**Background**

Plant laboratories photograph the same seedlings day after day, mostly by hand. A small machine builder supplies them with equipment made to order, one customer at a time. It needs an enclosed workcell that keeps seedlings under light, fetches them, images them and puts them back unattended. This is a premium product, at about 20 a year.

**Goals**

- Hold at least 60 plants or microplates, all lit.
- Fetch, image and return 30 an hour.
- Image a hand-loaded batch too, on an area of at least 500 x 350 mm carrying 100 N.
- Bring every instrument over each subject: colour camera at 485 mm, near infrared camera at 540 mm, fluorescence camera at 185 mm, a laser scanner and a height sensor.
- Leave room for a further 2 kg sensor beside them.

**Constraints**

- Pots are 66 mm across the rim, 60 mm at the base and 40 mm high. Leaves stand up to 50 mm above the rim. Microplates follow ANSI/SLAS 1 (127.76 x 85.48 mm).
- One plant or plate, with whatever holds it, weighs up to 300 g.
- No more than 3.6 m long, 1.0 m deep and 2.1 m high with everything shut, and no more than 500 kg.
- Framed sections of at most 2.1 m in any direction, to pass corridors and lifts.
- Supply 400 V, three phases, 16 A; rated power 1,800 W.
- Indoor laboratory. Plants are watered, and runoff must not reach live parts.
- Opening any door must stop all motion. A separate operator's desk needs a network link and has its own stop button.
- The maker is a machine-building shop without a welder. Its numbers don't pay for injection moulds or casting dies.

## Design

## What the subjects and distances fix

The 540 mm distance sets the height of the imaging space, and 60 places set the store. They pull apart, so the cell gets two bays: a 1,400 mm store and an 1,800 mm imaging bay, each on its own bolted frame.

| Choice | Taken | Alternative, and why it loses |
|---|---|---|
| Where to image | Plants come out to a stage | Cameras inside the rack: 540 mm plus about 100 mm of plant and 120 mm of camera allows two tiers in 2.1 m, or 24 places |
| What moves over the batch | Instruments on a gantry | A moving table needs 1,000 x 700 mm clear for a 500 x 350 batch, and the leaves sway at every stop |
| Store handler | Traverse, lift and fork | A jointed arm with links of about 0.4 m would have to fold in a 430 mm aisle |
| Drive of the beam | A screw at each end | One screw: 0.02 mm of give over blocks 62 mm apart becomes 0.5 mm across the 1,626 mm span |
| Long horizontal axes | Toothed belts | A 16 mm screw for 1,285 mm of travel is 1,425 mm long and whirls at about 1,200 rpm; 400 mm/s on a 10 mm lead needs 2,400 |

## Seventy-two lit places

Six tiers of six lanes, two deep, give 72 places. Above a shelf, the pot's rim stands at 53 mm, leaves add 50 and the fork's lift adds 7, which makes 110 mm. The lamp's underside is at 119. The tier pitch is 177 mm.

Pots and microplates share one acetal carrier, 93 x 134 mm, with a round nest for the pot and a rim that leaves 0.4 mm a side round the plate. It has 0.75 mm a side in its lane, and a bevel underneath leads it in. Lugs on the lane guides locate it lengthwise, so the fork must lift it over them.

## A fork thin enough to go underneath

The carrier lies 8 mm above the shelf. The fork's blade is 4 mm thick and enters with 2 mm above and below. With 300 g at 80 mm from the blade's root, 2.9 N x 80 / (40 x 4² / 6) = 2.2 MPa. Two acetal fingers hold the carrier's tongue with 30 N.

The rear place needs 297.5 mm of the 300 mm reach, and the furthest lane 1,029 of the 1,035 mm traverse. The same fork passes through a hatch to the stage. To do so, its blade runs 197 mm beside its single 12 mm rail, so the blade's level must be measured.

The mast is a 40 x 80 profile. An acetal shoe at its top runs in the slot of an upper rail, because the trolley's rails, 78 mm apart, would otherwise hold 1.6 m of mast alone against tilting across the aisle. Along the aisle the blocks, 62 mm apart, do hold it alone, so its sway is to be tested.

## Forces on each axis

Moving masses are estimates. Acceleration is taken as 2 m/s², before friction.

| Axis | Drive | Needed | Rated |
|---|---|---|---|
| Beam, Y | two 400 W servos, 10 mm lead | 47 kg x 2 = 94 N | 710 N, as limited to one screw's thrust |
| Carriage, X | 400 W, 5:1, belt | 23 kg x 2 = 46 N | 130 N |
| Head, Z | 200 W with brake, 5 mm lead | 14 kg x (9.8 + 2) = 165 N | 720 N |
| Traverse | 200 W, 5:1, belt | 30 kg x 2 = 60 N | 130 N |
| Lift | 200 W with brake, 10 mm lead | 5 kg x (9.8 + 2) = 59 N | 360 N |
| Fork | stepper, belt | 2 kg x 2 = 4 N | 20 N |

The vertical axes use screws and spring brakes. The head's weight asks 137 N x 5 / 6,283 = 0.11 N m of a 1.3 N m brake.

The carriage hangs about 150 mm in front of its rails: 226 N x 150 / 78 = 435 N on a pair of blocks, each rated at 11.4 kN.

## Three focal distances on one head

The fluorescence camera hangs 225 mm lower than the other two, so one 400 mm Z stroke serves all three. Over leaves 50 mm above the pot's rim on the stage, fluorescence focuses at Z = +50 mm, colour at +125 and infrared at +180.

The height sensor reaches lowest. An electric cylinder draws it in by 110 mm, so that it clears the leaves when the fluorescence camera comes down.

The blue LED array takes 5.6 A x 17.7 V = 99 W, but for 0.8 s in 20 s, which averages 4 W. Its milled housing is the heat sink.

## Pieces at twenty cells a year

| Pieces | Material | Process and what it asks |
|---|---|---|
| Frames, door frames, mast, beam | aluminium 6063-T6 | slotted profile, sawn; nearly all tapped at the ends or drilled in jigs; bolted, as there is no welder |
| Six module bodies | aluminium 6063-T6 | two own extrusions; rail seat, datum edge and ends milled in one set-up |
| Bearing housings, saddles, motor mounts | aluminium 6061-T6 | milled from block |
| Deck, tray walls and strips, head plate, carriage plate, fork | aluminium 6061-T6 | routed from plate |
| Panels, rack, chain arms | aluminium 5052-H32 | laser cut, most folded; bend radius one thickness |
| Carriers, lane guides | acetal | routed; 1,200 carriers a year don't pay for a mould |
| Door panes | polycarbonate, 4 mm | routed |
| Drip tray | ABS | vacuum formed over one tool, 10° draft |
| Two pulley shafts | steel C45 | turned, seats ground |

Guide rails and blocks, ball screws, motors, gripper, cameras, grow lamps and cable chains are bought.

## Water above, electrics below

The controls lie under the deck, where they add no length. The deck therefore has an 8 mm rim, sealing screws, grommets with 12 mm collars and a waste. The waste leads into the drip tray under the rack, and a pipe takes the water out through the rear wall. A partition shuts the controls off from the store.

Six cable chains bridge Y, X, Z, traverse, lift and fork. Of three short chain bends with free ends, two guide fixed cables and the one on the mast is empty.

Door switches, the emergency stop and the desk's stop button act on a safety relay. At once it has the drives brake every axis. After 0.3 s it removes the servo drives' torque, drops two contactors in series and cuts the supply of the brakes, the fork, the gripper and the height sensor's cylinder.

## Building and reaching it again

1. Build the two frames apart, so that a key reaches the screws in the inner posts.
2. Fit rack and mast, bolt the frames together, then fit control plate, drip tray, fork and deck.
3. Fit the Y modules, beam, Z module and head, then the walls, tray and doors.

The middle front panel leans out after two screws and opens the way to breakers and fuses. A screw in the end plate tightens each long belt, once the idler's yoke is loosened through holes in the cover strip. The modules' guide blocks are greased through the slots beside the strips; on Z the head cover comes off first.

## Check against the brief

- **Size:** met. 3,234 x 871 x 1,903 mm over isolator grip, door handles, drain pipe and roof screws.
- **Framed sections:** met, 1.9 m at most. The roof is split where the bays meet, as one sheet would be 3.2 m long.
- **Mass:** 448 kg estimated; to be weighed.
- **Places:** met, 72 lit. Each cell comes with 60 carriers, which fill five of the six lanes. A rear carrier comes out only when the place in front is empty.
- **Leaf height and microplates:** met, with 9 mm to the lamp during a lift.
- **300 g load:** met for strength, 2.2 MPa against a yield of about 240; the blade's level under load is to be tested.
- **Thirty an hour:** to be tested. The furthest place costs 39 s of handler travel at full speed, out of 120 s, and more when a carrier in front must be moved first.
- **Distances on the stage:** met for seedlings, at the Z positions above, and for microplates: the fluorescence camera focuses down to 10 mm above the carrier's underside, and a plate alone is 14 mm high.
- **Batch area and load:** met, 590 x 350 mm between the tray's strips. With the tray's own weight, and even if only its ends were held, 174 N x 790 / 8 over the 3 mm left under a groove gives 28 MPa, where 6061-T6 bears 240.
- **Instruments over the batch:** met only in batches of like height. With the tray down on the deck, the fluorescence camera would at its lowest focus 50 mm above the rim of a pot, and miss smaller seedlings and microplates. Two walls therefore raise the tray by 40 + 50 = 90 mm, which brings that focus to its surface. The tray runs from y = 138 to 548 mm, but the middle of the fluorescence camera starts at 189 and the height sensor stops at 489. Two strips, 350 mm apart about y = (189 + 489) / 2 = 339 mm, therefore keep the middles of the pots, 60 mm wide at the base, within 350 - 60 = 290 mm, as all instruments share 489 - 189 = 300. Subjects that differ by more than 185 - 142 = 43 mm in height must go in separate batches, as the drawn-in height sensor hangs 142 mm below the fluorescence camera's lens and would strike the taller. Seedlings alone can differ by 50 mm, so the buyer is to be asked whether that will do; if not, the cylinder needs a longer stroke. Let out, it could reach 67 mm below the tray's surface, so over the tray the controller lets it out only from Z = +130 up, where it hangs 8 mm above the tallest leaves.
- **Further 2 kg sensor:** missed in part. Its weight is in the Z load and the camera junction box has a free port, but the head has no holes drilled for it. Where the sensor hangs clear, and so where the head plate is to be tapped, is to be worked out.
- **Supply and 1,800 W:** the 24 V side takes 19.7 A x 24 V = 473 W at most, and the axes, all at rated force and full speed, 594 W before losses; the total is to be measured. The 16 A are met: the fullest phase carries two servo drives and the 24 V side, 2 x 2.8 + 473 / 230 = 7.7 A.
- **Runoff:** to be tested with water.
- **Stopping at an open door:** to be tested at full speed. X, Y, traverse and fork have no brakes and would coast if power went at once. The beam carries 47 x 0.4² / 2 = 3.8 J, and each side's screw, coupling and rotor, as drawn, add 6 x 10⁻⁵ x 251² / 2 = 1.9 J. That makes 7.6 J against two 4 J buffers, too close on estimated masses: larger buffers are needed unless the motor maker's inertias and the weighed beam leave more room. The safety relay's delay of 0.3 s therefore lets the drives brake every axis, 0.4 / 2 = 0.2 s at 2 m/s², before power goes. Should the controller fail to brake them, every axis can run on under power for these 0.3 s, up to 0.4 x 0.3 = 0.12 m, and these four then still coast. Whether a hand can reach them in that time is to be worked out; if it can, the doors need switches that lock until all stands still. The relay also cuts off the gripper and the height sensor's cylinder, which their self-locking screws then hold.
- **Operator's desk:** met, with a network and a stop socket at the rear.
- **Stray light:** the clear doors let room light in; two sensors report it. If trial images show that it spoils the fluorescence, the main doors need dark panes.
- **Tooling and labour:** met, with no injection moulds, casting dies or welds. The two extrusions need their own dies for only 53 and 58 m a year.
- **Cost:** not costed.

## Next

The model that follows has no mount for the further sensor yet.

1. Time the door stop at full speed, and settle buffers and door locks; release waits for this.
2. Find the further sensor's place and drill the head plate for it; release waits for this too.
3. Ask the buyer whether batches of like height will do; the cylinder's stroke, and so release, waits for the answer.

design.py (build123d, millimetres) builds the pieces and their assembly, and ends with product, the parts list, where each made piece names the folder of its shop programs. Its other words: bodies: what moves as one, the first standing still; joins: how the copies of a body hold; joints: a tree, each at 0 in the pose drawn; couples: gears, screws, belts and cables; cables: drawn only; order: each copy with the way it comes from, and how far; show: about six seconds of the product at work; carries: the load of its use; yearly: how many are made in a year; spec: the ratings, loads, sizes and flows of such a product; drives: what moves each axis; tools: tool points with their payload; tolerances: datums, sizes and fits that matter, by piece. Part 1 of 7:

FILE: design.py
import math
from collections import defaultdict
from functools import cache

from build123d import *


X, Y, Z = Vector(1, 0, 0), Vector(0, 1, 0), Vector(0, 0, 1)
ORIGIN = Vector(0, 0, 0)
BOTH = (-1, 1)


def grid(xs, ys, zs):
    """Every combination of the given coordinates; each is a number or several."""
    xs, ys, zs = ([v] if isinstance(v, (int, float)) else v for v in (xs, ys, zs))
    return [Vector(x, y, z) for x in xs for y in ys for z in zs]


def pair(half, middle=0):
    return middle - half, middle + half


def shifted(points, offset):
    return [Vector(p) + offset for p in points]


def span(limits):
    return limits[1] - limits[0]


def middle(limits):
    return sum(limits) / 2


def spaced(count, pitch, centre=0):
    return [centre + pitch * (k - (count - 1) / 2) for k in range(count)]


# Metric screws, by thread; all but those of the panels and covers go in with medium thread lock
PITCH = {3: 0.5, 4: 0.7, 5: 0.8, 6: 1, 8: 1.25, 12: 1.75}
CLEAR = {3: 3.4, 4: 4.5, 5: 5.5, 6: 6.6, 8: 9}
COUNTERBORE = {3: 6.5, 4: 8.25, 5: 10, 6: 11, 8: 15}
CAP_HEAD = {3: 5.5, 4: 7, 5: 8.5, 6: 10, 8: 13}  # ISO 4762
BUTTON_HEAD = {3: 5.7, 4: 7.6, 5: 9.5, 8: 14}  # ISO 7380
SUNK_HEAD = 2.24  # ISO 10642, times the thread
SCREW_LENGTHS = (6, 8, 10, 12, 16, 20, 25, 30, 35, 40)
CLINCH_HOLE, CLINCH_SHANK, CLINCH_H = {4: 5.4, 5: 6.35}, 1.4, 2
LEAD_IN, BUSH_D, CLIP_EYE, LEAD_CLIP_EYE = 0.5, 6.6, Vector(0, 24, 14.5), Vector(0, 7, 3.5)
M8_PLUG, M12_PLUG = (9.5, 20), (14, 28)  # IEC 61076-2 plugs in their sockets: diameter and height

# Sheet; every inside bend radius is one thickness
SKIN, SHEET, PLATE = 1.5, 2, 3
BOARD_T = 1.6

# Slotted profile, series 40 with slot 8
BAR, HALF = 40, 20
SLOT, LIP, SLOT_DEPTH, CHAMBER, CORE = 8.2, 4.5, 12.2, 20, 6.8
ACCESS = 7  # key hole behind each connecting screw
CORE_THREAD = 22

# Cabinet; rails are given by the height of their middle
STORE_W, MAIN_W, DEPTH, HEIGHT = 1400, 1800, 800, 1900
LENGTH = STORE_W + MAIN_W
POST_FOOT, POST_TOP = 58, HEIGHT - SHEET
BOTTOM_Z, DECK_RAIL_Z, TOP_Z = 132, 572, POST_TOP - HALF
SHELF_RAIL_Z = (670, 990, 1310)
SILL_Z, RACK_RAIL_Z = SHELF_RAIL_Z[0], 1580
LINTEL_Z, PARTITION_RAIL_Z = 900, 1640
GANTRY_RAIL_Z, END_RAIL_Z, UPPER_RAIL_Z = 1060, 1320, 1515
CROSS_L = DEPTH - 2 * BAR
MULLION_X = (1900, 2645)
BEARER_X = (1860, 2300, 2740)
AISLE_Y = 300  # middle of the handler's track
TIE_Y = (120, 680)  # bolts between the bays
FOOT_D, FOOT_H, FOOT_STUD = 39, 28, 60
PANEL_FLANGE, PANEL_LIP, PANEL_GAP, PANEL_SCREW_INSET = 29, 12, 0.5, 35
SKIN_SCREW_PITCH, FLOOR_SCREW_Y = 280, (180, 400, 620)  # along the floors and the wide panels, and across the floors
ACCESS_FLANGE, ACCESS_SILL, ACCESS_LEAN, PIN_COLLAR = 27, 2, 4, 1  # the middle front panel leans out over its sill
WEEP_D, WEEP_HOLES = 10, grid((350, STORE_W - 350), (100, 550), 0)
EDGE = 6  # flat sheets end this far inside the frame's outline
PARTITION_END, HATCH_END = 590, 472

# Doors
DOOR_GAP, OUTER_SWING, INNER_SWING = 3, 182, 175
STORE_DOOR = (655, TOP_Z - SILL_Z - BAR - 2 * DOOR_GAP)
MAIN_DOOR = (855, TOP_Z - DECK_RAIL_Z - BAR - 2 * DOOR_GAP)
PANE, PANE_GRIP = 4, 8
HINGE_H, HINGE_LEAF, HINGE_T, HINGE_OUT, HINGE_PITCH, HINGE_INSET = 48, 36, 6, 8, 28, 100
HINGE_HOLES = grid(HALF + DOOR_GAP / 2, 0, pair(HINGE_PITCH / 2))
HANDLE_Z, HANDLE_L, HANDLE_W, HANDLE_OUT, HANDLE_PITCH = 1213, 126, 22, 38, 108
SWITCH_INSET, SWITCH_PITCH, SWITCH_T = 110, 36, 14
DOOR_STOP_W, DOOR_STOP_Z, DOOR_STOP_HOLES = 80, (-15, 38), grid(pair(25), 0, 0)

# Linear modules: x along the stroke from the body's drive end, z up from its underside
MODULE_H, MODULE_FLOOR, MODULE_WALL, SHOULDER = 66, 8, 3, 11
SCREW_MODULE_W, BELT_MODULE_W = 90, 120
SCREW_END, BELT_END = 70, 160  # from the saddle's middle at its limit to the body's end
BELT_ENDS = {"Beam": (185, BELT_END), "Traverse": (SCREW_END, BELT_END)}  # at the drive and at the idler
DATUM, SEAT_STOCK = (4, 3), 0.5  # the edge that a rail lies against; it, the rail's seat and the body's ends are milled in one set-up
END_DOWEL, END_DOWELS = (4, 16), grid(0, (-30, 14), MODULE_FLOOR / 2)  # clear of the rail's end screws
AXIS_Z, SCREW_Y, SCREW_RAIL_Y, BELT_RAIL_Y = 34, 14, -24, 39
PORT, PORT_BOSS, PORT_THREAD = 3.3, 9, 22
SCREW_PORTS = [Vector(0, -38.5, 53), Vector(0, -38.5, 5.5), Vector(0, 26, 5.5), Vector(0, 39.5, AXIS_Z)]
BELT_PORTS = [*grid(0, pair(53.5), 53), Vector(0, 0, 5.5)]
BEARING_BLOCK_T, END_PLATE_T, PULLEY_HEAD_L, STRIP_T = 22, 12, 66, 3
RAIL_15 = dict(width=15, height=15, waist=11, pitch=60, hole=4.5, head=7.5, sunk=5.3)
RAIL_12 = dict(width=12, height=8, waist=10, pitch=25, hole=3.5, head=6, sunk=4.5)
BLOCK_H, BLOCK_PITCH, BLOCK_HOLES = 28, 62, grid(pair(13), pair(13), 0)
SADDLE_L, SADDLE_T, EAR_W, EAR_TOP = 99, 8, 10, 72
SADDLE_Z = MODULE_FLOOR + BLOCK_H
SCREW_EARS, BELT_EARS = grid(pair(30), pair(28), 0), grid(pair(22), pair(43), 0)
BUFFER_D, FORK_BUFFER_D, BUFFER_L, BUFFER_Z, OVERRUN = 20, 10, 20, 47, 5
SENSOR_L, SENSOR_H, SENSOR_INSET = 24, 3.8, 56  # a guide block's steel covers the sensor's tip for the last 3 mm of the stroke
LEAD_HOLE, BELT_LEAD_HOLE = Vector(0, -26, 28), Vector(-85, -BELT_MODULE_W / 2, 24)  # for the sensors' leads; a belt module's is given from its far end
BALL_SCREW_D, NUT_D, NUT_FLANGE_T = 16, 28, 10
NUT_HOLES = [(X * 19).rotate(Axis.Z, a) for a in (45, 135, 225, 315)]  # DIN 69051 flange, circle 38
BELT_PITCH, BELT_W, PULLEY_TEETH, GEAR_RATIO = 5, 15, 20, 5  # HTD 5M
IDLER_INSET, YOKE_BACK, YOKE_HOLES = 62, 38, grid(14, pair(29), 10)
CLAMP_H, CLAMP_HOLES = 12, grid(pair(20), pair(13), 0)
CLAMP_X, CLAMP_W, CLAMP_FEET = (-64, 30), 36, grid(-57, pair(13), 0)  # the closed clamp is screwed down beside the plate that the saddle carries
SERVICE_HOLE, SERVICE_INSET = 50, 70  # in a belt module's strip, so far from the parked saddle's middle
NIPPLE_D, NIPPLE_L = 5, 3  # a needle gun reaches the grease nipples at 45 degrees, through the slots beside the strip

# Drive end: z outward from the face that the motor mount sits on
FIXED_BEARING, FLOATING_BEARING = (12, 28, 16), (10, 26, 8)  # 7001 pair, 6000
FLOATING_SEAT = FLOATING_BEARING[1] - 0.02  # N7
FLOAT, CLIP_FLOAT = 1.5, 0.8  # the shaft's room on either side of the floating bearing
SHOULDER_BORE, FLOATING_SHOULDER = 22, 23
RETAINER_T, NIP = 4, 0.5  # the retainer stands off its housing, so that it always clamps the outer rings
RETAINER_HOLES = [(X * 18.5).rotate(Axis.Z, a) for a in (45, 135, 225, 315)]
FLANGE, PILOT, MOTOR_SHAFT, FLANGE_T, ROTOR_D = 60, 50, 14, 6, 32  # 60 mm servo flange
FLANGE_HOLES = [(X * 35).rotate(Axis.Z, a) for a in (45, 135, 225, 315)]
SPIGOT, MOUNT_L, COUPLING_Z, GEARBOX_L, MOTOR_L, BRAKE_MOTOR_L = 3, 53, 9, 80, 80, 118
SHOULDER_Z = -SPIGOT - FIXED_BEARING[2]
THROUGH_SCREW_L, HOOD_SCREWS = 150, grid(pair(19), -FLANGE / 2, 22)
SHAFT_NOSE, LOCK_THREAD_Z, PULLEY_SEAT_D, PULLEY_SHAFT_END = 22, (8, -4), MOTOR_SHAFT - 0.02, -107
KEY_L, KEY_W, KEY_FLOOR, KEY_Z = 20, 5, 4, -64

# Strokes
Y_STROKE, X_STROKE, Z_RANGE = 400, 1285, (-35, 365)
TRAVERSE_STROKE, LIFT_RANGE, FORK_STROKE, JAW_STROKE = 1035, (-105, 795), 300, 6
SHORT_L, LIFT_L = Y_STROKE + 2 * SCREW_END, span(LIFT_RANGE) + 2 * SCREW_END
BEAM_L, TRAVERSE_L = X_STROKE + sum(BELT_ENDS["Beam"]), TRAVERSE_STROKE + sum(BELT_ENDS["Traverse"])
SHORT_STATIONS, SHORT_ROWS = (40, 300, 515), (-10, 36)
LIFT_MOUNT = grid((40, 340, 700, 1000), pair(HALF), 0)

# Gantry, as parked at the right rear
Y_MODULE_AT = Vector(1487, 205, 1045)
Y_MODULE_X = (Y_MODULE_AT.X, STORE_W + LENGTH - Y_MODULE_AT.X)  # one drives each end of the beam
BRACKET_W, BRACKET_REACH, BRACKET_T, BRACKET_WALL = 60, 92, 15, 10
BEAM_Y, BEAM_Z, BEAM_START = 714, 1210, 1490  # back of the X module, its middle, and where its body begins
FOOT_W, FOOT_FRONT, FOOT_T, TENON = 80, 80, 30, (9, 7.8, 4)
BEAM_PROFILE_X = (Y_MODULE_X[0] - FOOT_W / 2, Y_MODULE_X[1] + FOOT_W / 2)
HOOD_END, HOOD_CAP_T, UPRIGHT_HOOD_H = 163, 6, 226
HOOD_VENT_X, MARKER_Z = (-135, -35), (14, 18)  # a slit in line with the module's marker groove
END_COVER_X, END_COVER_VENT, END_COVER_VENT_Y = (9, 65), (40, 3), 41
END_COVER_SCREWS = grid(middle(END_COVER_X), pair(28), MODULE_H + STRIP_T)
TROUGH_X, TROUGH_Y, TROUGH_Z = (1510, 3120), (648, 772), (1275, 1310)
TROUGH_POSTS = grid((1540, 1660, 2500, 3090), BEAM_Y + HALF, BEAM_Z + BAR)  # none where the carriage's chain slides
RELIEFS, RELIEF_HOLES = grid((2620, 2940), 722, TROUGH_Z[0] + SHEET), grid(pair(30), 14, 0)
CARRIAGE_T, Z_MODULE_TOP = 12, 1655
CARRIAGE_OUTLINE = ((-50, -95, 5), (50, -95, 5), (50, 425, 5), (-50, 425, 5), (-50, 322, 10), (-137, 322, 10), (-158, 387, 4),
                    (-215, 368, 4), (-215, 160, 5), (-50, 160, 10))
MODULE_BOX, MODULE_BOX_X, MODULE_BOX_Z = (20, 38, 138), (-204, -182), 299  # with the head at the top, the Z chain's bend is still below them
SENSOR_PORTS = [Vector(4.5 * (-1) ** k, y, MODULE_BOX[2] / 2) for k, y in enumerate(spaced(4, 9, -MODULE_BOX[1] / 2))]
PROBE_PORTS = grid(0, pair(9, -MODULE_BOX[1] / 2), MODULE_BOX[2] / 2)

# Head: x from the Z module's middle, y from the plate's back, z from the saddle's middle
HEAD_X, HEAD_Z, HEAD_DEPTH, HEAD_PLATE_T = (-211, 49), (-68, 282), 98, 8
COVER_SCREW_Z, HEAD_LEAD = (-30, 244), Vector(-175, 0, 245)
CAMERA_BOX, CAMERA_BOX_AT, CAMERA_BOX_HOLES = (156, 30, 40), Vector(-128, -HEAD_PLATE_T, 160), grid(pair(50), 0, 0)
LOWER_PORTS, UPPER_PORTS = (grid(spaced(6, 25)[-count:], -CAMERA_BOX[1] / 2, side * CAMERA_BOX[2] / 2) for count, side in zip((6, 4), BOTH))  # the first upper one is free
GREASE_HOLE, PLATE_GREASE_HOLES, SKIRT_GREASE_HOLE = 22, grid(pair(28), 0, 103), Vector(-28, 0, -109)  # to the Z module's nipples
CAMERA, CAMERA_L, CAMERA_BLOCK_T, CAMERA_HOLES = 44, 60, 17, grid(0, 0, pair(15))
CAMERA_X, CAMERA_Z = (-182, -130, -80), 15  # two cameras and their halogen lamp
LAMP_X, LAMP_Z, LAMP_W, LAMP_D, LAMP_POCKET = -93, (-292, -242), 90, 78, 30  # behind the bracket
LAMP_WALL, LAMP_POCKET_R, REFLECTOR_H, REFLECTOR_T = 4, 9, 25, 0.2
FLUORESCENCE_Z = -210  # the camera's lens ends just inside the lamp's rim, and comes to 185 over a plate's wells on the stage
SCANNER, SCANNER_AT, SCANNER_PAD, SCANNER_HOLES = (108, 28, 62), Vector(-196, 0, HEAD_Z[0]), 3, grid(pair(20, 20), 0, 25)  # behind the plate
SKIRT_T = 5
LED_BOARD, LED_BOARD_R, LED_BOARD_HOLES, LENS_HOLE = (80, 68), 8, grid(pair(35), pair(28), 0), 35
LED_OVAL_R, LED_OVAL_X, LED_ANGLES = 25, 11, range(80, 19, -12)  # a string of LEDs on each quarter of an oval round the lens
SKIRT_OUTLINE = ((-82, -42, 4), (-129, -292, 4), (77, -292, 4), (77, -100, 4), (45, -80, 4), (45, -42, 4))
SKIRT_SCREWS = grid((-70, -44, -18, 8, 34), -HEAD_PLATE_T, -53)
GATE_X, GATE_Y, GATE_Z, GATE_LEG, GATE_BAR = (-72, 61), (-85, -77), (-210, -109), 18, 35
GATE_POSTS = grid((-51, 40), GATE_Y[1], -126)
ROD_D, ROD_L, PROBE_L, GATE_POST_D = 14, 264, 66, 16
PROBE_STROKE, PUSH_ROD_D, PUSH_ROD_GUIDE = 110, 12, 25  # the probe is drawn in over the leaves while the cameras work
PROBE_MOTOR, PROBE_HOLES = (16, 16, 90), grid(0, -8, (12, 52))  # behind the holder's leg

# Cable chains; lead and tail are the fixed and the moving run, which together are longer than half the stroke
CHAIN_W, CHAIN_H, CHAIN_TAB, CHAIN_PLAY = 55, 35, 30, 0.5
LARGE_LINK, SMALL_LINK, MICRO_LINK = (CHAIN_W, CHAIN_H, 45, 4), (33, 19, 30, 2), (16, 12, 20, 2)  # width, height, pitch and wall
LARGE_END_T, SIDE_END_T = 6, {SMALL_LINK: 10, MICRO_LINK: 8.5}
WIDE_BEND, DECK_BEND, TIGHT_BEND, FLOOR_BEND, SMALL_BEND, MICRO_BEND = 110, 100, 70, 55, 48, 38
CHAINS = {"Deck": dict(link=LARGE_LINK, radius=DECK_BEND, lead=20, sweep=180, tail=354),
          "Lift": dict(link=LARGE_LINK, radius=TIGHT_BEND, lead=850, sweep=180, tail=502),
          "Traverse": dict(link=LARGE_LINK, radius=FLOOR_BEND, lead=20, sweep=180, tail=530),  # on the store's floor
          "Carriage": dict(link=SMALL_LINK, radius=SMALL_BEND, lead=20, sweep=180, tail=650),  # on its side in the trough
          "Z": dict(link=SMALL_LINK, radius=SMALL_BEND, lead=190, sweep=180, tail=25),  # behind the head
          "Fork": dict(link=MICRO_LINK, radius=MICRO_BEND, lead=20, sweep=180, tail=152),  # on its side over the fork's rail and belt
          "Beam": dict(link=LARGE_LINK, radius=WIDE_BEND, lead=35, sweep=180, tail=8),
          "Head": dict(link=LARGE_LINK, radius=TIGHT_BEND, lead=40, sweep=90, tail=17),
          "Mast": dict(link=LARGE_LINK, radius=TIGHT_BEND, lead=20, sweep=180, tail=33)}
TAB_SIDE, END_SIDE = {"Carriage": 1, "Z": -1, "Fork": -1}, {"Carriage": -1, "Z": 1, "Fork": -1}  # a small chain is screwed down, and taken along, by its sides
BEAM_CHAIN_X, BEAM_CHAIN_Y, HEAD_CHAIN_X, HEAD_CHAIN_Z = 1619, 680, 2815, 1563  # the middles of the bends
CARRIAGE_CHAIN_X, Z_CHAIN_X, Z_CHAIN_Z, TRAVERSE_CHAIN_X, TRAVERSE_CHAIN_Y = 2395, 2760, 1250, 700, 155
CHAIN_OFF, CHAIN_BRACKET_HOLES, MAST_ANGLE_HOLES = 33, grid(-48.5, 0, pair(10)), grid(HALF, 0, pair(10))

# Deck and what stands on it
DECK_T, DECK_X, DECK_Y = 10, (STORE_W + 2, LENGTH - 30), (BAR + PANEL_GAP, DEPTH - BAR - 2)  # its front edge stops the main doors
DECK_Z = DECK_RAIL_Z + HALF + DECK_T
DECK_SCREWS = grid(BEARER_X, (80, DEPTH - 80), DECK_Z - DECK_T)
DECK_CHAIN_X, DECK_CHAIN_Y = 3026, 365
GROMMETS, GROMMET_D = grid(DECK_CHAIN_X, 520, DECK_Z) + grid((1478, 3122), 80, DECK_Z), 40
RIM, COLLAR_H, DECK_EARTH = (10, 8), 12, Vector(1960, 640, DECK_Z - DECK_T)  # spilt water leaves the deck only by its waste
TRAY_RISE = 90  # two walls bring the tray's surface up to the fluorescence camera's lowest focus
PAN_AT, PAN = Vector(2266, 323, DECK_Z + TRAY_RISE), (790, 470, 12)
TRAY_WALL, TRAY_WALL_HOLES = (700, 10, TRAY_RISE), grid((-300, 0, 300), 0, 0)
TRAY_WALLS = shifted(grid(0, pair((PAN[1] - TRAY_WALL[1]) / 2), -TRAY_RISE), PAN_AT)
TRAY_WALL_SCREWS = [c + p - Z * DECK_T for c in TRAY_WALLS for p in TRAY_WALL_HOLES]
PAN_PINS = [*grid(pair(250), 0, 0), Vector(150, 120, 0)]  # the third lets the tray down one way round only
PAN_HANDLE_X, PAN_HANDLE_Y = 345, 20
BOW_L, BOW_H, BOW_D = 120, 42, 8
TRAY, TRAY_AT, TRAY_PITCH, TRAY_GROOVE, TRAY_SCREWS = (590, 410, 8), Vector(0, PAN_HANDLE_Y, PAN[2]), 100, (9, 5), grid(pair(250), pair(170), 0)
BATCH_Y, BATCH_W = 339, 350  # between two strips, which keep the subjects where every instrument comes
TRAY_STRIP, TRAY_STRIP_HOLES = (TRAY[0], 12, 10), grid((-280, -50, 50, 280), 0, 0)
TRAY_STRIPS = grid(0, pair((BATCH_W + TRAY_STRIP[1]) / 2, BATCH_Y - PAN_AT.Y - PAN_HANDLE_Y), TRAY[2])
TRAY_STRIP_SCREWS = [c + p for c in TRAY_STRIPS for p in TRAY_STRIP_HOLES]
HOUSING, HOUSING_AT = (80, 120, 285), grid((2799, 2946), 560, DECK_Z)  # the probe passes in front of them, and the head over them
LIGHT_SENSOR_AT, HOUSING_LEAD = Vector(HOUSING[0] / 2, -25, 30), Vector(28, HOUSING[1] / 2, 30)
STAGE_AT = Vector(1594, 485, DECK_Z)  # out from under the Y module, where every instrument comes over its seat
STAGE_X, STAGE_Y, STAGE_H, STAGE_T, STAGE_WALL = (-84, 70), pair(92), 82, 6, 10
STAGE_LEGS = {"Stage wall": (65, pair(92)), "Stage leg": (-79, (0, 60))}
STAGE_SEAT = Vector(18, 0, 0)
LEDGE_X, LEDGE_H, LEDGE_HOLES = (26, 52), 12, grid(33, pair(40), 0)

# Handler, standing at the handover
TRAVERSE_AT = Vector(85, AISLE_Y, BOTTOM_Z + HALF)
TROLLEY_T, TROLLEY_X, TROLLEY_Y, TROLLEY_CLIP = 12, (-50, 96), (-90, 55), Vector(86, 0, 12)
MAST_X, MAST_TOP, SHOE_T = 1240, 1846, 10
LIFT_START = 495
LIFT_CHAIN_X, LIFT_CHAIN_Y, LIFT_CHAIN_Z, MAST_CHAIN_Z = 1214, 222, 1187, 1576
COLUMN, COLUMN_Z, TIE_T = (40, 60), (250, 1258), 5
COLUMN_CAP_T, COLUMN_CAP_SCREWS = 10, grid(0, pair(15, -COLUMN[1] / 2), COLUMN_Z[1] - 5)  # its screws lie flush under the chain
UPPER_TIE_Z, GUSSET_Z = (1116, 1166), (250, 1000)
ARM, ARM_T, ARM_W = 100, 10, 80

# Fork: x along its reach, from the rail's line on top of the base
FORK_AT = Vector(1415, 57, 632)
FORK_BASE_X, FORK_BASE_Y, FORK_BASE_T = (-6, 405), (-30, 64), 8
FORK_RAIL_L, FORK_HOME, MINI_BLOCK_H, MINI_BLOCK_PITCH, MINI_BLOCK_HOLES = 371, 50, 13, 36, grid(pair(7.5), pair(10), 0)
STEPPER_AT, STEPPER_HOLES, FORK_IDLER_X, FORK_BELT_Z = Vector(15, 36, 23), grid(pair(15.5), pair(15.5), 0), 393, 8.5  # NEMA 17
FORK_T, FORK_LINE, FORK_W, FORK_NECK, BLADE_X, BLADE_T = 8, FORK_AT.X - STAGE_AT.X - STAGE_SEAT.X, 40, (45, 105), (248, 351), 4
FORK_CLAMP_X, FORK_CLAMP_HOLES = (52, 80), grid((58, 74), 22, 0)
HOME_SENSOR_AT = Vector(70, -24, 0)
HOME_TARGET_AT = HOME_SENSOR_AT + X * SENSOR_L / 2  # a steel screw head under the fork covers the sensor's tip when the fork is in
FORK_CHAIN_AT, CHAIN_BED_X, CHAIN_BED_H = Vector(214, 18, 0), (130, 380), 30  # the middle of the bend, and the bar on which the fixed run lies
BED_CLIP_X, FORK_CLIPS = 138, [(Vector(57, -90, 0), Y), (Vector(98, -154, 0), X)]  # each with the way of its cable
GRIPPER_X, GRIPPER, GRIPPER_HOLES, GRIPPER_MOTOR_L, LOAD_X = 230, (34, 60, 26), grid(-6, pair(12), 0), 33, 328
JAW_Y, JAW_Z, JAW_FACE, JAW_LEAD, FINGER_TIP, FINGER_T, PRONG_Z = (8, 24), 12, 23, 1, 50, 8, (-15, -8)

# Rack and carriers
TIER_Z = [540 + 177 * k for k in range(6)]
LANE_PITCH, FIRST_LANE, LANES, FILLED_LANES = 113, 583, 6, 5
RACK_W, RACK_Y, RACK_Z, RACK_TOP_Z = 775, (470, 752), (505, 1585), 1584
GROW_LAMP_Z, GROW_LAMP_T, SHELF_LIP = 119, 8, 16
CARRIER, CARRIER_RIM, CARRIER_BEVEL = (93, 134, 9), 3, (3, 30)  # the bevel's height, and its angle from upright
MICROPLATE, NEST_PLAY = (85.48, 127.76), 0.4  # ANSI/SLAS 1 footprint
LANE_W, PLACE_L, LUG = CARRIER[0] + 1.5, CARRIER[1] + 1, 4  # a place lies between two pairs of lugs
GUIDE_W, GUIDE_L, GUIDE_LEDGE, GUIDE_H, GUIDE_HOLES = 42, 2 * PLACE_L + 3 * LUG, 8, 15, grid(0, (8, 268), 0)
GUIDE_FRONT, GUIDE_SCREW_D, GUIDE_PILOT = RACK_Y[0] + 2, 3.5, 2.7
CARRIER_Y, TONGUE_W, NOTCH, NEST_DEPTH = GUIDE_FRONT + LUG + PLACE_L / 2, 15, (15, 25), 4
GRIP = middle(JAW_Y) - (FINGER_T + TONGUE_W) / 2  # the fingers meet the tongue after three quarters of their stroke
POT_D, POT_H, PLANT_D, PLANT_H = (60, 66), 40, 84, 57

# Drainage: the deck runs off into a tray under the rack, and that through the rear wall to the room's drain
DRIP_AT, DRIP, DRIP_RIM, DRIP_CORNER, DRIP_FILLET, DRIP_DRAFT = Vector(0, -36, 480), (800, 390, 25), 20, 30, 6, 10  # from the rack's middle
DRIP_WALL, DRIP_SCREWS, SUMP = 3.2, {side: grid(side * 411, (-80, 140), 0) for side in BOTH}, (52, 3)
PIPE_D, PIPE_BORE, PIPE_HOLE, PIPE_L, ELBOW_SOCKET = 15, 12, 16, 250, (8, 28)
WASTE_FLANGE, WASTE_DROP = (32, 1), 101
DECK_WASTE = Vector(1500, 690, DECK_Z - WASTE_FLANGE[1])

# Plain shelves
SHELF_RIGHT, SHELF_FRONT, STAY_AT, STAY_D = 358, 468, Vector(344, 476, 0), 8
SHELF_SCREWS = ([Vector(HALF, y, 0) for y in (495, 720)], [Vector(x, DEPTH - HALF, 0) for x in (100, 335)])

# Controls under the deck, from the middle of their plate, with x to the left and y to the front; breakers and fuses face the front
CONTROL_T = 5
CONTROL_AT, CONTROL_PLATE = Vector(BEARER_X[1], 400, BOTTOM_Z + HALF + CONTROL_T), (920, 520)
CONTROL_SCREWS = grid([x - CONTROL_AT.X for x in BEARER_X], pair(245), -CONTROL_T)
DIN_Y, DIN_L, DIN_W, DIN_H = 180, 880, 35, 7.5  # EN 60715 top-hat rail
DUCT_Y, DUCT, DUCT_HOLE = 70, (880, 60, 40), 5
STRIP_SCREWS = grid((-380, 0, 380), 0, 0)
SERVO_DRIVE, STEPPER_DRIVE, MAINS_FILTER, SUPPLY = (45, 160, 150), (75, 100, 34), (50, 170, 70), (124, 225, 41)
SERVO_DRIVES = dict(zip(("gantry z", "gantry x", "right y", "left y", "lift", "traverse"), grid(range(-330, 0, 60), -120, 0)))
STEPPER_DRIVE_AT, INTERFACE_AT, SUPPLY_AT, FILTER_AT, EARTH_AT = grid((-395, 72, 205, 330, 405), -120, 0)
SUPPLY_HOLES = grid(pair(25), pair(75), 0)
LED_DRIVER, LED_DRIVER_AT, GRIPPER_DRIVE, GRIPPER_DRIVE_AT = (75, 70, 30), Vector(85, -25, 0), (75, 50, 30), Vector(-395, -8, 0)
INTERFACE, INTERFACE_R, INTERFACE_OUTPUTS, INTERFACE_HOLES, STANDOFF_H = (90, 60), 2, (-22, 0, 22), grid(pair(40), pair(25), 0), 10
ON_RAIL = {"Network switch": ((45, 100, 87), [-415]), "Motion controller": ((170, 100, 90), [-305]), "Safety relay": ((22.5, 100, 115), [-206]),
           "Lamp relay": ((16, 78, 70), [-184, -166]), "Fused terminals": ((100, 70, 55), [-106]), "Stop relay": ((17.5, 90, 75), [-44, -25]),
           "Contactor": ((45, 58, 73), [10, 60]),
           "Branch breaker": ((17.5, 82, 70), range(100, 210, 18)), "Residual current breaker": ((72, 82, 70), [262]),
           "Circuit breaker": ((72, 82, 70), [340]), "Earth terminals": ((50, 60, 47), [408])}
BUSBAR, BUSBAR_PIN, BUSBAR_FEED = (108, 12, 16), (4, 1.5, 10), (40, 14, 30)  # it feeds the six drives' breakers
BUSBAR_AT = Vector(middle(ON_RAIL["Branch breaker"][1][2:4]), DIN_Y + 33, 55)

# Service panel: x across, y downward, z outward
VENT_X, SERVICE_X = (STORE_W + BAR, MULLION_X[0] - HALF), (MULLION_X[0] + HALF, LENGTH - BAR)
FAN, FAN_T, FAN_BORE, OUTLET_AT, FAN_HOLES = 120, 38, 114, Vector(460, 0, 0), grid(pair(52.5), pair(52.5), 0)
SOCKETS = {"Console socket": Vector(200, -60, 0), "Stop socket": Vector(260, -60, 0)}
PANEL_EARTH, FRAME_EARTHS = Vector(-500, 60, 0), [Vector(BEARER_X[0], 710, BOTTOM_Z + HALF), Vector(STORE_W - HALF, 440, BOTTOM_Z + HALF)]

# In the store's walls
ISOLATOR_AT, ISOLATOR_HOLES, GLAND_AT = Vector(0, 130, 610), grid(pair(24), 0, 0), Vector(0, 660, 480)
STORE_INLET_AT, STORE_FAN_AT = grid(250, DEPTH, (320, 1750))
BASE_GROMMETS = grid(STORE_W + BAR, (100, 580, 715), 200)
CONDUIT_X, CONDUIT_CLIPS = (130, 1280), grid((200, 700, 1200), DEPTH - HALF, BOTTOM_Z + HALF)


# ---- Materials, finishes and the list of pieces

EXTRUDED, MILLED, FOLDED, ACETAL = "aluminium 6063-T6", "aluminium 6061-T6", "aluminium 5052-H32", "acetal (POM)"
SILVER, WHITE, GREY, GREEN = "anodised aluminium", "white paint", "#b4b5b7 paint", "#25eb9b paint"
PIECES = {}


def made(name, material, finish=SILVER, **more):
    def listed(make):
        PIECES[name] = {"folder": make.__name__.removeprefix("make_"), "material": material, "finish": finish, **more}
        return make
    return listed


def bought(name, sold_as, material, finish, grams, **more):
    def listed(make):
        PIECES[name] = {"bought": sold_as, "material": material, "finish": finish, "grams": grams, **more}
        return make
    return listed


def threads(d, points, way, depth, male=False, pitch=None):
    """Threads that start at points on a face which looks along way."""
    return [{"male": male, "d": d, "pitch": pitch or PITCH[d], "from": list(Vector(p)), "to": list(Vector(p) - way * depth)} for p in points]


# ---- Features, used inside a BuildPart


def at(origin, z=Z, x=None):
    """A place whose own z and x point along the given ways."""
    return Plane(Vector(origin), x if x is not None else Y if abs(z.X) > 0.5 else X, z).location


def placed(place, points):
    return [(place * Location(p)).position for p in points]


def block(xs, ys, zs, radius=0, along=Axis.Z, mode=Mode.ADD):
    """A box between limits, its edges along one axis rounded."""
    solid = Solid.make_box(*(max(v) - min(v) for v in (xs, ys, zs)), Plane((min(xs), min(ys), min(zs))))
    add(solid.fillet(radius, solid.edges().filter_by(along)) if radius else solid, mode=mode)


def bosses(d, points, way, height):
    with Locations(*[at(p, way) for p in points]):
        Cylinder(d / 2, height, align=(Align.CENTER, Align.CENTER, Align.MIN))


def holes(d, points, way, depth):
    """Holes into a face that looks along way; at a thread's major diameter they are tapped."""
    with Locations(*[at(p, way) for p in points]):
        Cylinder(d / 2, depth, align=(Align.CENTER, Align.CENTER, Align.MAX), mode=Mode.SUBTRACT)


def counterbored(thread, points, way, depth, sunk):
    with Locations(*[at(p, way) for p in points]):
        CounterBoreHole(CLEAR[thread] / 2, COUNTERBORE[thread] / 2, sunk, depth)


def countersunk(thread, points, way, depth):
    with Locations(*[at(p, way) for p in points]):
        CounterSinkHole(CLEAR[thread] / 2, SUNK_HEAD * thread / 2, depth, 90)


def turned(*outline):
    """A body of revolution about z through (diameter, z) points."""
    revolve(Face(Wire.make_polygon([(d / 2, 0, z) for d, z in outline])), Axis.Z)


def hexagon(flats, z0, z1, mode=Mode.ADD):
    corners = [Vector(flats / math.sqrt(3), 0, z0).rotate(Axis.Z, 60 * k) for k in range(6)]
    extrude(Face(Wire.make_polygon(corners)), z1 - z0, dir=Z, mode=mode)


def outline(*corners):
    """A face through (x, y) or (x, y, radius) corners."""
    face = Face(Wire.make_polygon([c[:2] for c in corners]))
    for x, y, radius in (c for c in corners if len(c) == 3):
        face = face.fillet_2d(radius, [face.vertices().sort_by_distance((x, y, 0))[0]])
    return face if face.normal_at().Z > 0 else -face


def prism(face, way, limits, mode=Mode.ADD):
    """Extrudes a face drawn in y-z along X, in x-z along Y or in x-y along Z."""
    plane = Plane.YZ if way == X else Plane.XZ if way == Y else Plane.XY
    extrude(face.moved(Location(way * min(limits)) * plane.location), max(limits) - min(limits), dir=way, mode=mode)


def folded(thickness, *path):
    """The section of a bent sheet that lies to the left of the path."""
    path = [Vector(p) for p in path]
    lefts = [Z.cross(b - a).normalized() for a, b in zip(path, path[1:])]
    near, far = [], []
    for p, before, after in zip(path, lefts[:1] + lefts, lefts + lefts[-1:]):
        q, turn = p + (before + after) * (thickness / (1 + before.dot(after))), before.cross(after).Z
        near.append((p.X, p.Y, thickness * (2 if turn > 0 else 1))[:3 if turn else 2])
        far.append((q.X, q.Y, thickness * (1 if turn > 0 else 2))[:3 if turn else 2])
    return outline(*near, *far[::-1])


# ---- Standard parts


def ring(bore, outside, width):
    with BuildPart() as part:
        turned((bore, 0), (outside, 0), (outside, width), (bore, width))
    return part.part


def nut(thread, flats, height):
    with BuildPart() as part:
        hexagon(flats, 0, height)
        Hole(thread / 2)
    return part.part


def dowel(d, length):
    with BuildPart() as pin:
        bosses(d, [ORIGIN], Z, length)
        chamfer(pin.edges().filter_by(GeomType.CIRCLE), d / 10)
    return pin.part


def clinch_nut(thread, body, height):
    with BuildPart() as part:
        turned((thread, -CLINCH_SHANK), (CLINCH_HOLE[thread], -CLINCH_SHANK), (CLINCH_HOLE[thread], 0), (body, 0), (body, height), (thread, height))
    return part.part


@bought("Clinch nut M4", "self-clinching nut M4, shank 1.4", "steel", "zinc steel", 0.7, threads=threads(4, [Z * CLINCH_H], Z, CLINCH_H + CLINCH_SHANK))
def make_clinch_nut_m4():
    return clinch_nut(4, 7.9, CLINCH_H)


@bought("Clinch nut M5", "self-clinching nut M5, shank 1.4", "steel", "zinc steel", 0.8, threads=threads(5, [Z * CLINCH_H], Z, CLINCH_H + CLINCH_SHANK))
def make_clinch_nut_m5():
    return clinch_nut(5, 8.7, CLINCH_H)


@bought("Fan nut", "ISO4032 M4", "steel", "zinc steel", 0.8)
def make_fan_nut():
    return nut(4, 7, 3.2)


@bought("Idler nut", "ISO4035 M5", "steel", "zinc steel", 0.8)
def make_idler_nut():
    return nut(5, 8, 2.7)


@bought("Sensor nut", "ISO4032 M6", "steel", "zinc steel", 2.4)
def make_sensor_nut():
    return nut(6, 10, 5.2)


def make_cap_screw(d, length):
    with BuildPart() as screw:
        turned((0, -length), (d, -length), (d, 0), (CAP_HEAD[d], 0), (CAP_HEAD[d], d), (0, d))
        hexagon(0.8 * d, 0.45 * d, d, Mode.SUBTRACT)
    return screw.part


def make_button_screw(d, length):
    head, height = BUTTON_HEAD[d], 0.55 * d
    with BuildPart() as screw:
        turned((0, -length), (d, -length), (d, 0), (head, 0), (0.92 * head, 0.4 * height), (0.5 * head, height), (0, height))
        hexagon(0.6 * d, 0.4 * height, height, Mode.SUBTRACT)
    return screw.part


def make_countersunk_screw(d, length):
    with BuildPart() as screw:
        turned((0, -length), (d, -length), (d, (1 - SUNK_HEAD) * d / 2), (SUNK_HEAD * d, 0), (0, 0))
        hexagon(0.6 * d, -0.44 * d, 0, Mode.SUBTRACT)
    return screw.part


def make_set_screw(d, length):
    with BuildPart() as screw:
        turned((0, -length), (0.75 * d, -length), (d, d / 8 - length), (d, 0), (0, 0))
        hexagon(d / 2, -d / 2, 0, Mode.SUBTRACT)
    return screw.part


# ---- Frame


@cache
def slotted_section(cells=1, closed=False):
    """One or two 40 mm cells along x; closed leaves the slot out of the -y face."""
    neck, floor = HALF - LIP, HALF - SLOT_DEPTH
    flank = [(SLOT / 2, HALF), (SLOT / 2, neck), (CHAMBER / 2, neck), (CHAMBER / 2, CHAMBER / 2 + 2), (floor - 2, floor)]
    slot, shift = outline(*flank, *[(-x, y) for x, y in flank[::-1]]), HALF * (cells - 1)
    with BuildSketch() as section:
        RectangleRounded(BAR * cells, BAR, 2)
        with GridLocations(BAR, 0, cells, 1):
            Circle(CORE / 2, mode=Mode.SUBTRACT)
            for turn in (0,) if closed else (0, 180):
                add(slot, rotation=turn, mode=Mode.SUBTRACT)
            if closed:
                with Locations((0, -14)):
                    Rectangle(12, 8, mode=Mode.SUBTRACT)
        for side in BOTH:
            with Locations((side * shift, 0)):
                add(slot, rotation=-90 * side, mode=Mode.SUBTRACT)
        with GridLocations(30 + 2 * shift, 30, 2, 2):
            Rectangle(6.4, 6.4, mode=Mode.SUBTRACT)
        if cells == 2:
            wall = [(8, -18), (8, -10), (12, -6), (12, 6), (8, 10), (8, 18)]
            add(outline(*wall, *[(-x, -y) for x, y in wall]), mode=Mode.SUBTRACT)
    return section.sketch


def cores(cells):
    return pair(HALF) if cells == 2 else 0


def profile(length, cells=1, closed=False, tapped=True, keys_x=(), keys_y=(), bolts=()):
    """A length of profile along z, with tapped cores, and key or bolt holes across it."""
    with BuildPart() as bar:
        extrude(slotted_section(cells, closed), length)
        if tapped:
            holes(8, grid(cores(cells), 0, 0), -Z, CORE_THREAD)
            holes(8, grid(cores(cells), 0, length), Z, CORE_THREAD)
        for d, way, stations in ((ACCESS, X, keys_x), (ACCESS, Y, keys_y), (CLEAR[8], Y, bolts)):
            if stations:
                holes(d, [way * HALF + Z * s for s in stations], way, BAR)
    return bar.part


def post(long_rails, cross_rails):
    with BuildPart() as bar:
        add(profile(POST_TOP - POST_FOOT, tapped=False, keys_x=[z - POST_FOOT for z in (BOTTOM_Z, *long_rails, TOP_Z)],
                    keys_y=[z - POST_FOOT for z in (BOTTOM_Z, *cross_rails, TOP_Z)]))
        holes(12, [ORIGIN], -Z, 40)
    return bar.part


@made("Store end post", EXTRUDED)
def make_store_end_post():
    return post((*SHELF_RAIL_Z, RACK_RAIL_Z), SHELF_RAIL_Z)


@made("Store inner post", EXTRUDED)
def make_store_inner_post():
    return post((*SHELF_RAIL_Z, RACK_RAIL_Z), (DECK_RAIL_Z, LINTEL_Z, PARTITION_RAIL_Z))


@made("Main inner post", EXTRUDED)
def make_main_inner_post():
    return post([DECK_RAIL_Z], (DECK_RAIL_Z, LINTEL_Z, *pair(HALF, GANTRY_RAIL_Z)))


@made("Main end post", EXTRUDED)
def make_main_end_post():
    return post([DECK_RAIL_Z], (DECK_RAIL_Z, *pair(HALF, GANTRY_RAIL_Z), END_RAIL_Z, *pair(HALF, UPPER_RAIL_Z)))


@made("Store long member", EXTRUDED)
def make_store_long_member():
    return profile(STORE_W - 2 * BAR)


@made("Main top member", EXTRUDED)
def make_main_top_member():
    return profile(MAIN_W - 2 * BAR)


@made("Main base member", EXTRUDED)
def make_main_base_member():
    start = STORE_W + BAR
    with BuildPart() as bar:
        add(profile(MAIN_W - 2 * BAR, keys_x=[x - start for x in MULLION_X], keys_y=[x - start for x in BEARER_X]))
        holes(CLEAR[4], grid(HALF, 0, [x - start for x in ACCESS_SCREW_X]), X, BAR)
    return bar.part


@made("Cross member", EXTRUDED)
def make_cross_member():
    return profile(CROSS_L)


@made("Tie member", EXTRUDED)
def make_tie_member():
    return profile(CROSS_L, keys_y=[y - BAR for y in (AISLE_Y, *pair(HALF, AISLE_Y))], bolts=[y - BAR for y in TIE_Y])


@made("Closed cross member", EXTRUDED)
def make_closed_cross_member():
    return profile(CROSS_L, closed=True)


@made("Wide cross member", EXTRUDED)
def make_wide_cross_member():
    return profile(CROSS_L, cells=2)


@made("Mullion", EXTRUDED)
def make_mullion():
    return profile(DECK_RAIL_Z - BOTTOM_Z - BAR, closed=True)


@made("Traverse bearer", EXTRUDED)
def make_traverse_bearer():
    return profile(STORE_W - 2 * BAR, cells=2)


def hammer_nut(thread):
    with BuildPart() as part:
        prism(outline((-9.5, 0), (-9.5, -2.5), (-7, -5), (7, -5), (9.5, -2.5), (9.5, 0)), X, pair(3.9))
        prism(outline((-3.9, -9.5, 3.5), (3.9, -9.5, 3.5), (3.9, 9.5, 3.5), (-3.9, 9.5, 3.5)), Z, (-5, 0), Mode.INTERSECT)
        bosses(7.6, [ORIGIN], Z, 2.2)
        for side in BOTH:  # the spring's leaves, bent by 1 mm as they lie on the slot's floor, press the nut under the lips
            prism(outline((3.4 * side, -5), (3.9 * side, -5), (5 * side, LIP - SLOT_DEPTH), (4.5 * side, LIP - SLOT_DEPTH)), X, pair(2.5))
        Hole(thread / 2)
    return part.part


@bought("Hammer nut M5", "self-holding hammer nut with leaf spring, for profile 40, slot 8, M5, steel, serrated for earth contact", "mild steel", "zinc steel", 5.1,
        threads=threads(5, [Z * 2.2], Z, 7.2))
def make_hammer_nut_m5():
    return hammer_nut(5)


@bought("Hammer nut M6", "self-holding hammer nut with leaf spring, for profile 40, slot 8, M6, steel", "mild steel", "zinc steel", 4.6,
        threads=threads(6, [Z * 2.2], Z, 7.2))
def make_hammer_nut_m6():
    return hammer_nut(6)


@bought("Levelling foot", "levelling foot M12 x 60, steel base 39, 450 kg", "zinc steel", "zinc steel", 150,
        threads=threads(12, [Z * (FOOT_H + FOOT_STUD)], Z, FOOT_STUD, male=True))
def make_levelling_foot():
    with BuildPart() as foot:
        turned((0, 0), (FOOT_D, 0), (FOOT_D, 6), (24, FOOT_H - 7), (12, FOOT_H - 7), (12, FOOT_H + FOOT_STUD), (0, FOOT_H + FOOT_STUD))
        hexagon(17, FOOT_H - 7, FOOT_H)
    return foot.part


@bought("Foot lock nut", "ISO4035 M12", "steel", "zinc steel", 8)
def make_foot_lock_nut():
    return nut(12, 18, 6)


@bought("Tie nut", "ISO4032 M8", "steel", "zinc steel", 5)
def make_tie_nut():
    return nut(8, 13, 6.8)


@bought("Tie washer", "ISO7089 M8", "steel", "zinc steel", 2)
def make_tie_washer():
    return ring(8.4, 16, 1.6)


# ---- Panels, of aluminium sheet

BASE_OPENING = DECK_RAIL_Z - BOTTOM_Z - BAR
FRONT_OPENINGS = list(zip((STORE_W + BAR, *[x + HALF for x in MULLION_X]), (*[x - HALF for x in MULLION_X], LENGTH - BAR)))
END_OPENINGS = [(BOTTOM_Z + HALF, DECK_RAIL_Z - HALF), (DECK_RAIL_Z + HALF, GANTRY_RAIL_Z - BAR), (GANTRY_RAIL_Z + BAR, END_RAIL_Z - HALF),
                (END_RAIL_Z + HALF, UPPER_RAIL_Z - BAR), (UPPER_RAIL_Z + BAR, TOP_Z - HALF)]


def panel_screws(height):
    reach = height / 2 - PANEL_SCREW_INSET
    return (-reach, 0, reach) if height > DEPTH else pair(reach)


ACCESS_SCREW_X = [middle(FRONT_OPENINGS[1]) + x for x in panel_screws(span(FRONT_OPENINGS[1]))]
ACCESS_Z = (END_OPENINGS[0][0] + ACCESS_SILL, END_OPENINGS[0][1])
ACCESS_PINS, ACCESS_NUTS = (grid(ACCESS_SCREW_X, HALF, z) for z in ACCESS_Z)
ACCESS_EARTH = ACCESS_PINS[0] + X * 50


def edge_screws(width):
    """A wide panel is screwed to the members above and below it too."""
    return spaced(width // SKIN_SCREW_PITCH, SKIN_SCREW_PITCH) if width > DEPTH else []


def flush_panel(width, height, thickness=SKIN, lip=PANEL_LIP, side_gap=PANEL_GAP):
    """A tray that goes into an opening with a gap all round: its face lies on z = 0, and screws draw its side flanges to the posts."""
    w, h, relief = width / 2 - side_gap, height / 2 - PANEL_GAP, 3 * thickness
    with BuildPart() as panel:
        prism(folded(thickness, (-w, PANEL_FLANGE), (-w, 0), (w, 0), (w, PANEL_FLANGE)), Y, pair(h - relief))
        prism(folded(thickness, (-h, lip), (-h, 0), (h, 0), (h, lip)), X, pair(w - relief))
        holes(CLEAR[5], grid(w, panel_screws(height), HALF), X, width)
        if edge_screws(width):
            holes(CLEAR[5], grid(edge_screws(width), h, HALF), Y, height)
    return panel.part


@bought("Earthing screw", "button head screw M5 x 12, with teeth under its head that cut through paint", "steel", "zinc steel", 2.6,
        threads=threads(5, [ORIGIN], Z, 12, male=True))
def make_earthing_screw():
    return make_button_screw(5, 12)


@made("Store front panel", FOLDED, WHITE)
def make_store_front_panel():
    return flush_panel(STORE_W - 2 * BAR, SILL_Z - BOTTOM_Z - BAR, SHEET, PANEL_FLANGE)


@made("Left front panel", FOLDED, WHITE)
def make_left_front_panel():
    return flush_panel(span(FRONT_OPENINGS[0]), BASE_OPENING)


@made("Middle front panel", FOLDED, WHITE)
def make_middle_front_panel():
    """The way to breakers and fuses. It stands on two pins behind its face; when the two screws under the doors are out, it leans forward and lifts off."""
    (left, right), (low, high) = pair(span(FRONT_OPENINGS[1]) / 2 - PANEL_GAP, middle(FRONT_OPENINGS[1])), ACCESS_Z
    with BuildPart() as panel:
        prism(folded(SKIN, (ACCESS_FLANGE, high), (0, high), (0, low), (ACCESS_FLANGE, low)), X, (left + 3 * SKIN, right - 3 * SKIN))
        prism(folded(SKIN, (left, PANEL_LIP), (left, 0), (right, 0), (right, PANEL_LIP)), Z, (low + 3 * SKIN, high - 3 * SKIN))
        holes(CLINCH_HOLE[4], ACCESS_NUTS, Z, BASE_OPENING)
        holes(CLINCH_HOLE[5], [ACCESS_EARTH], -Z, SKIN)
    return panel.part

@bought("Panel pin", "screw-in locating pin 8 x 8, with collar and taper nose, stud M4 x 6", "stainless steel", "ground steel", 4,
        threads=threads(4, [ORIGIN], Z, 6, male=True))
def make_panel_pin():
    with BuildPart() as pin:
        turned((0, -6), (4, -6), (4, 0), (8, 0), (8, PIN_COLLAR + 1.5), (5, PIN_COLLAR + 8), (0, PIN_COLLAR + 8))
        hexagon(11, 0, PIN_COLLAR)
    return pin.part


@made("Right front panel", FOLDED, WHITE)
def make_right_front_panel():
    return flush_panel(span(FRONT_OPENINGS[2]), BASE_OPENING)


@made("Base end panel", FOLDED, WHITE)
def make_base_end_panel():
    return flush_panel(CROSS_L, span(END_OPENINGS[0]))


@made("Deck end panel", FOLDED, WHITE)
def make_deck_end_panel():
    return flush_panel(CROSS_L, span(END_OPENINGS[1]))


@made("Middle end panel", FOLDED, WHITE)
def make_middle_end_panel():
    return flush_panel(CROSS_L, span(END_OPENINGS[2]))


@made("Narrow end panel", FOLDED, WHITE)
def make_narrow_end_panel():
    return flush_panel(CROSS_L, span(END_OPENINGS[3]))


@made("Top end panel", FOLDED, WHITE)
def make_top_end_panel():
    return flush_panel(CROSS_L, span(END_OPENINGS[4]))


BASE_PARTITION = at((STORE_W + BAR, DEPTH / 2, middle(END_OPENINGS[0])), -X)


@made("Base partition", FOLDED, GREY)
def make_base_partition():  # shuts the electrics off from the store
    with BuildPart() as panel:
        add(flush_panel(CROSS_L, BASE_OPENING))
        holes(GROMMET_D, placed(BASE_PARTITION.inverse(), BASE_GROMMETS), -Z, SKIN)
        holes(PIPE_HOLE, placed(BASE_PARTITION.inverse(), [DECK_WASTE - Z * WASTE_DROP]), -Z, PIPE_L)
    return panel.part


REAR_RAIL_SCREWS = grid([BEARER_X[1] + 350 * k for k in range(-2, 3)], 0, (DECK_RAIL_Z, TOP_Z))
REAR_POST_SCREWS = grid((STORE_W + HALF, LENGTH - HALF), 0, range(730, 1800, 330))


@made("Main rear panel", FOLDED, WHITE)
def make_main_rear_panel():
    with BuildPart() as sheet:
        block((STORE_W + EDGE, LENGTH - EDGE), (0, SKIN), (DECK_RAIL_Z - HALF + EDGE, POST_TOP - EDGE), 3, Axis.Y)
        holes(CLEAR[5], REAR_RAIL_SCREWS + REAR_POST_SCREWS, -Y, SKIN)
    return sheet.part


ROOF_SCREWS = [p for start, width in ((0, STORE_W), (STORE_W, MAIN_W))
               for p in grid((start + 100, start + width / 2 - 60, start + width - 100), (HALF, DEPTH - HALF), 0)]
ROOF_EARTHS = ROOF_SCREWS[1::2]  # the rear row
FLOOR_SCREWS = {STORE_W: (grid(spaced(5, SKIN_SCREW_PITCH, STORE_W / 2), (HALF, AISLE_Y + HALF, DEPTH - HALF), 0), grid((HALF, STORE_W - HALF), FLOOR_SCREW_Y, 0)),
                MAIN_W: (grid(spaced(7, SKIN_SCREW_PITCH, MAIN_W / 2), (HALF, DEPTH - HALF), 0),
                         grid((HALF, *[x - STORE_W for x in BEARER_X], MAIN_W - HALF), FLOOR_SCREW_Y, 0))}  # into the long and the cross members


def floor_sheet(width):
    with BuildPart() as sheet:
        block((BAR + 1, width - BAR - 1), (EDGE, DEPTH - EDGE), (-SKIN, 0))
        block((EDGE, width - EDGE), (BAR + 1, DEPTH - BAR - 1), (-SKIN, 0))
        for points in FLOOR_SCREWS[width]:
            holes(CLEAR[5], points, Z, SKIN)
    return sheet.part


def roof_sheet(start, end):
    with BuildPart() as sheet:
        block((start, end), (0, DEPTH), (0, SHEET))
        holes(CLEAR[5], [p for p in ROOF_SCREWS if start < p.X < end], -Z, SHEET)
    return sheet.part


@made("Store roof", FOLDED, WHITE)
def make_store_roof():
    return roof_sheet(0, STORE_W - PANEL_GAP)


@made("Main roof", FOLDED, WHITE)
def make_main_roof():
    return roof_sheet(STORE_W + PANEL_GAP, LENGTH)


@bought("Roof screw", "ISO7380 M5x12", "steel", WHITE, 2.6)
def make_roof_screw():
    return make_button_screw(5, 12)


@made("Store floor", FOLDED, "dark grey paint")
def make_store_floor():
    with BuildPart() as sheet:
        add(floor_sheet(STORE_W))
        holes(CLINCH_HOLE[4], FLOOR_NUTS, -Z, SKIN)
        holes(WEEP_D, WEEP_HOLES, Z, SKIN)
    return sheet.part


@made("Main floor", FOLDED, "dark grey paint")
def make_main_floor():
    return floor_sheet(MAIN_W)


WALL_Z = (BOTTOM_Z - HALF + EDGE, POST_TOP - EDGE)
WALL_SCREW_Z = (BOTTOM_Z, SHELF_RAIL_Z[0], SHELF_RAIL_Z[2], TOP_Z)
REAR_WALL_SCREWS = grid((200, STORE_W - 200), 0, WALL_SCREW_Z)
END_WALL_SCREWS = grid(0, (160, DEPTH - 160), WALL_SCREW_Z)
PARTITION_SCREWS = grid(0, (70, PARTITION_END - 30), (DECK_RAIL_Z, LINTEL_Z, PARTITION_RAIL_Z))
STOP_BUTTON_AT = Vector(0, 70, 1150)
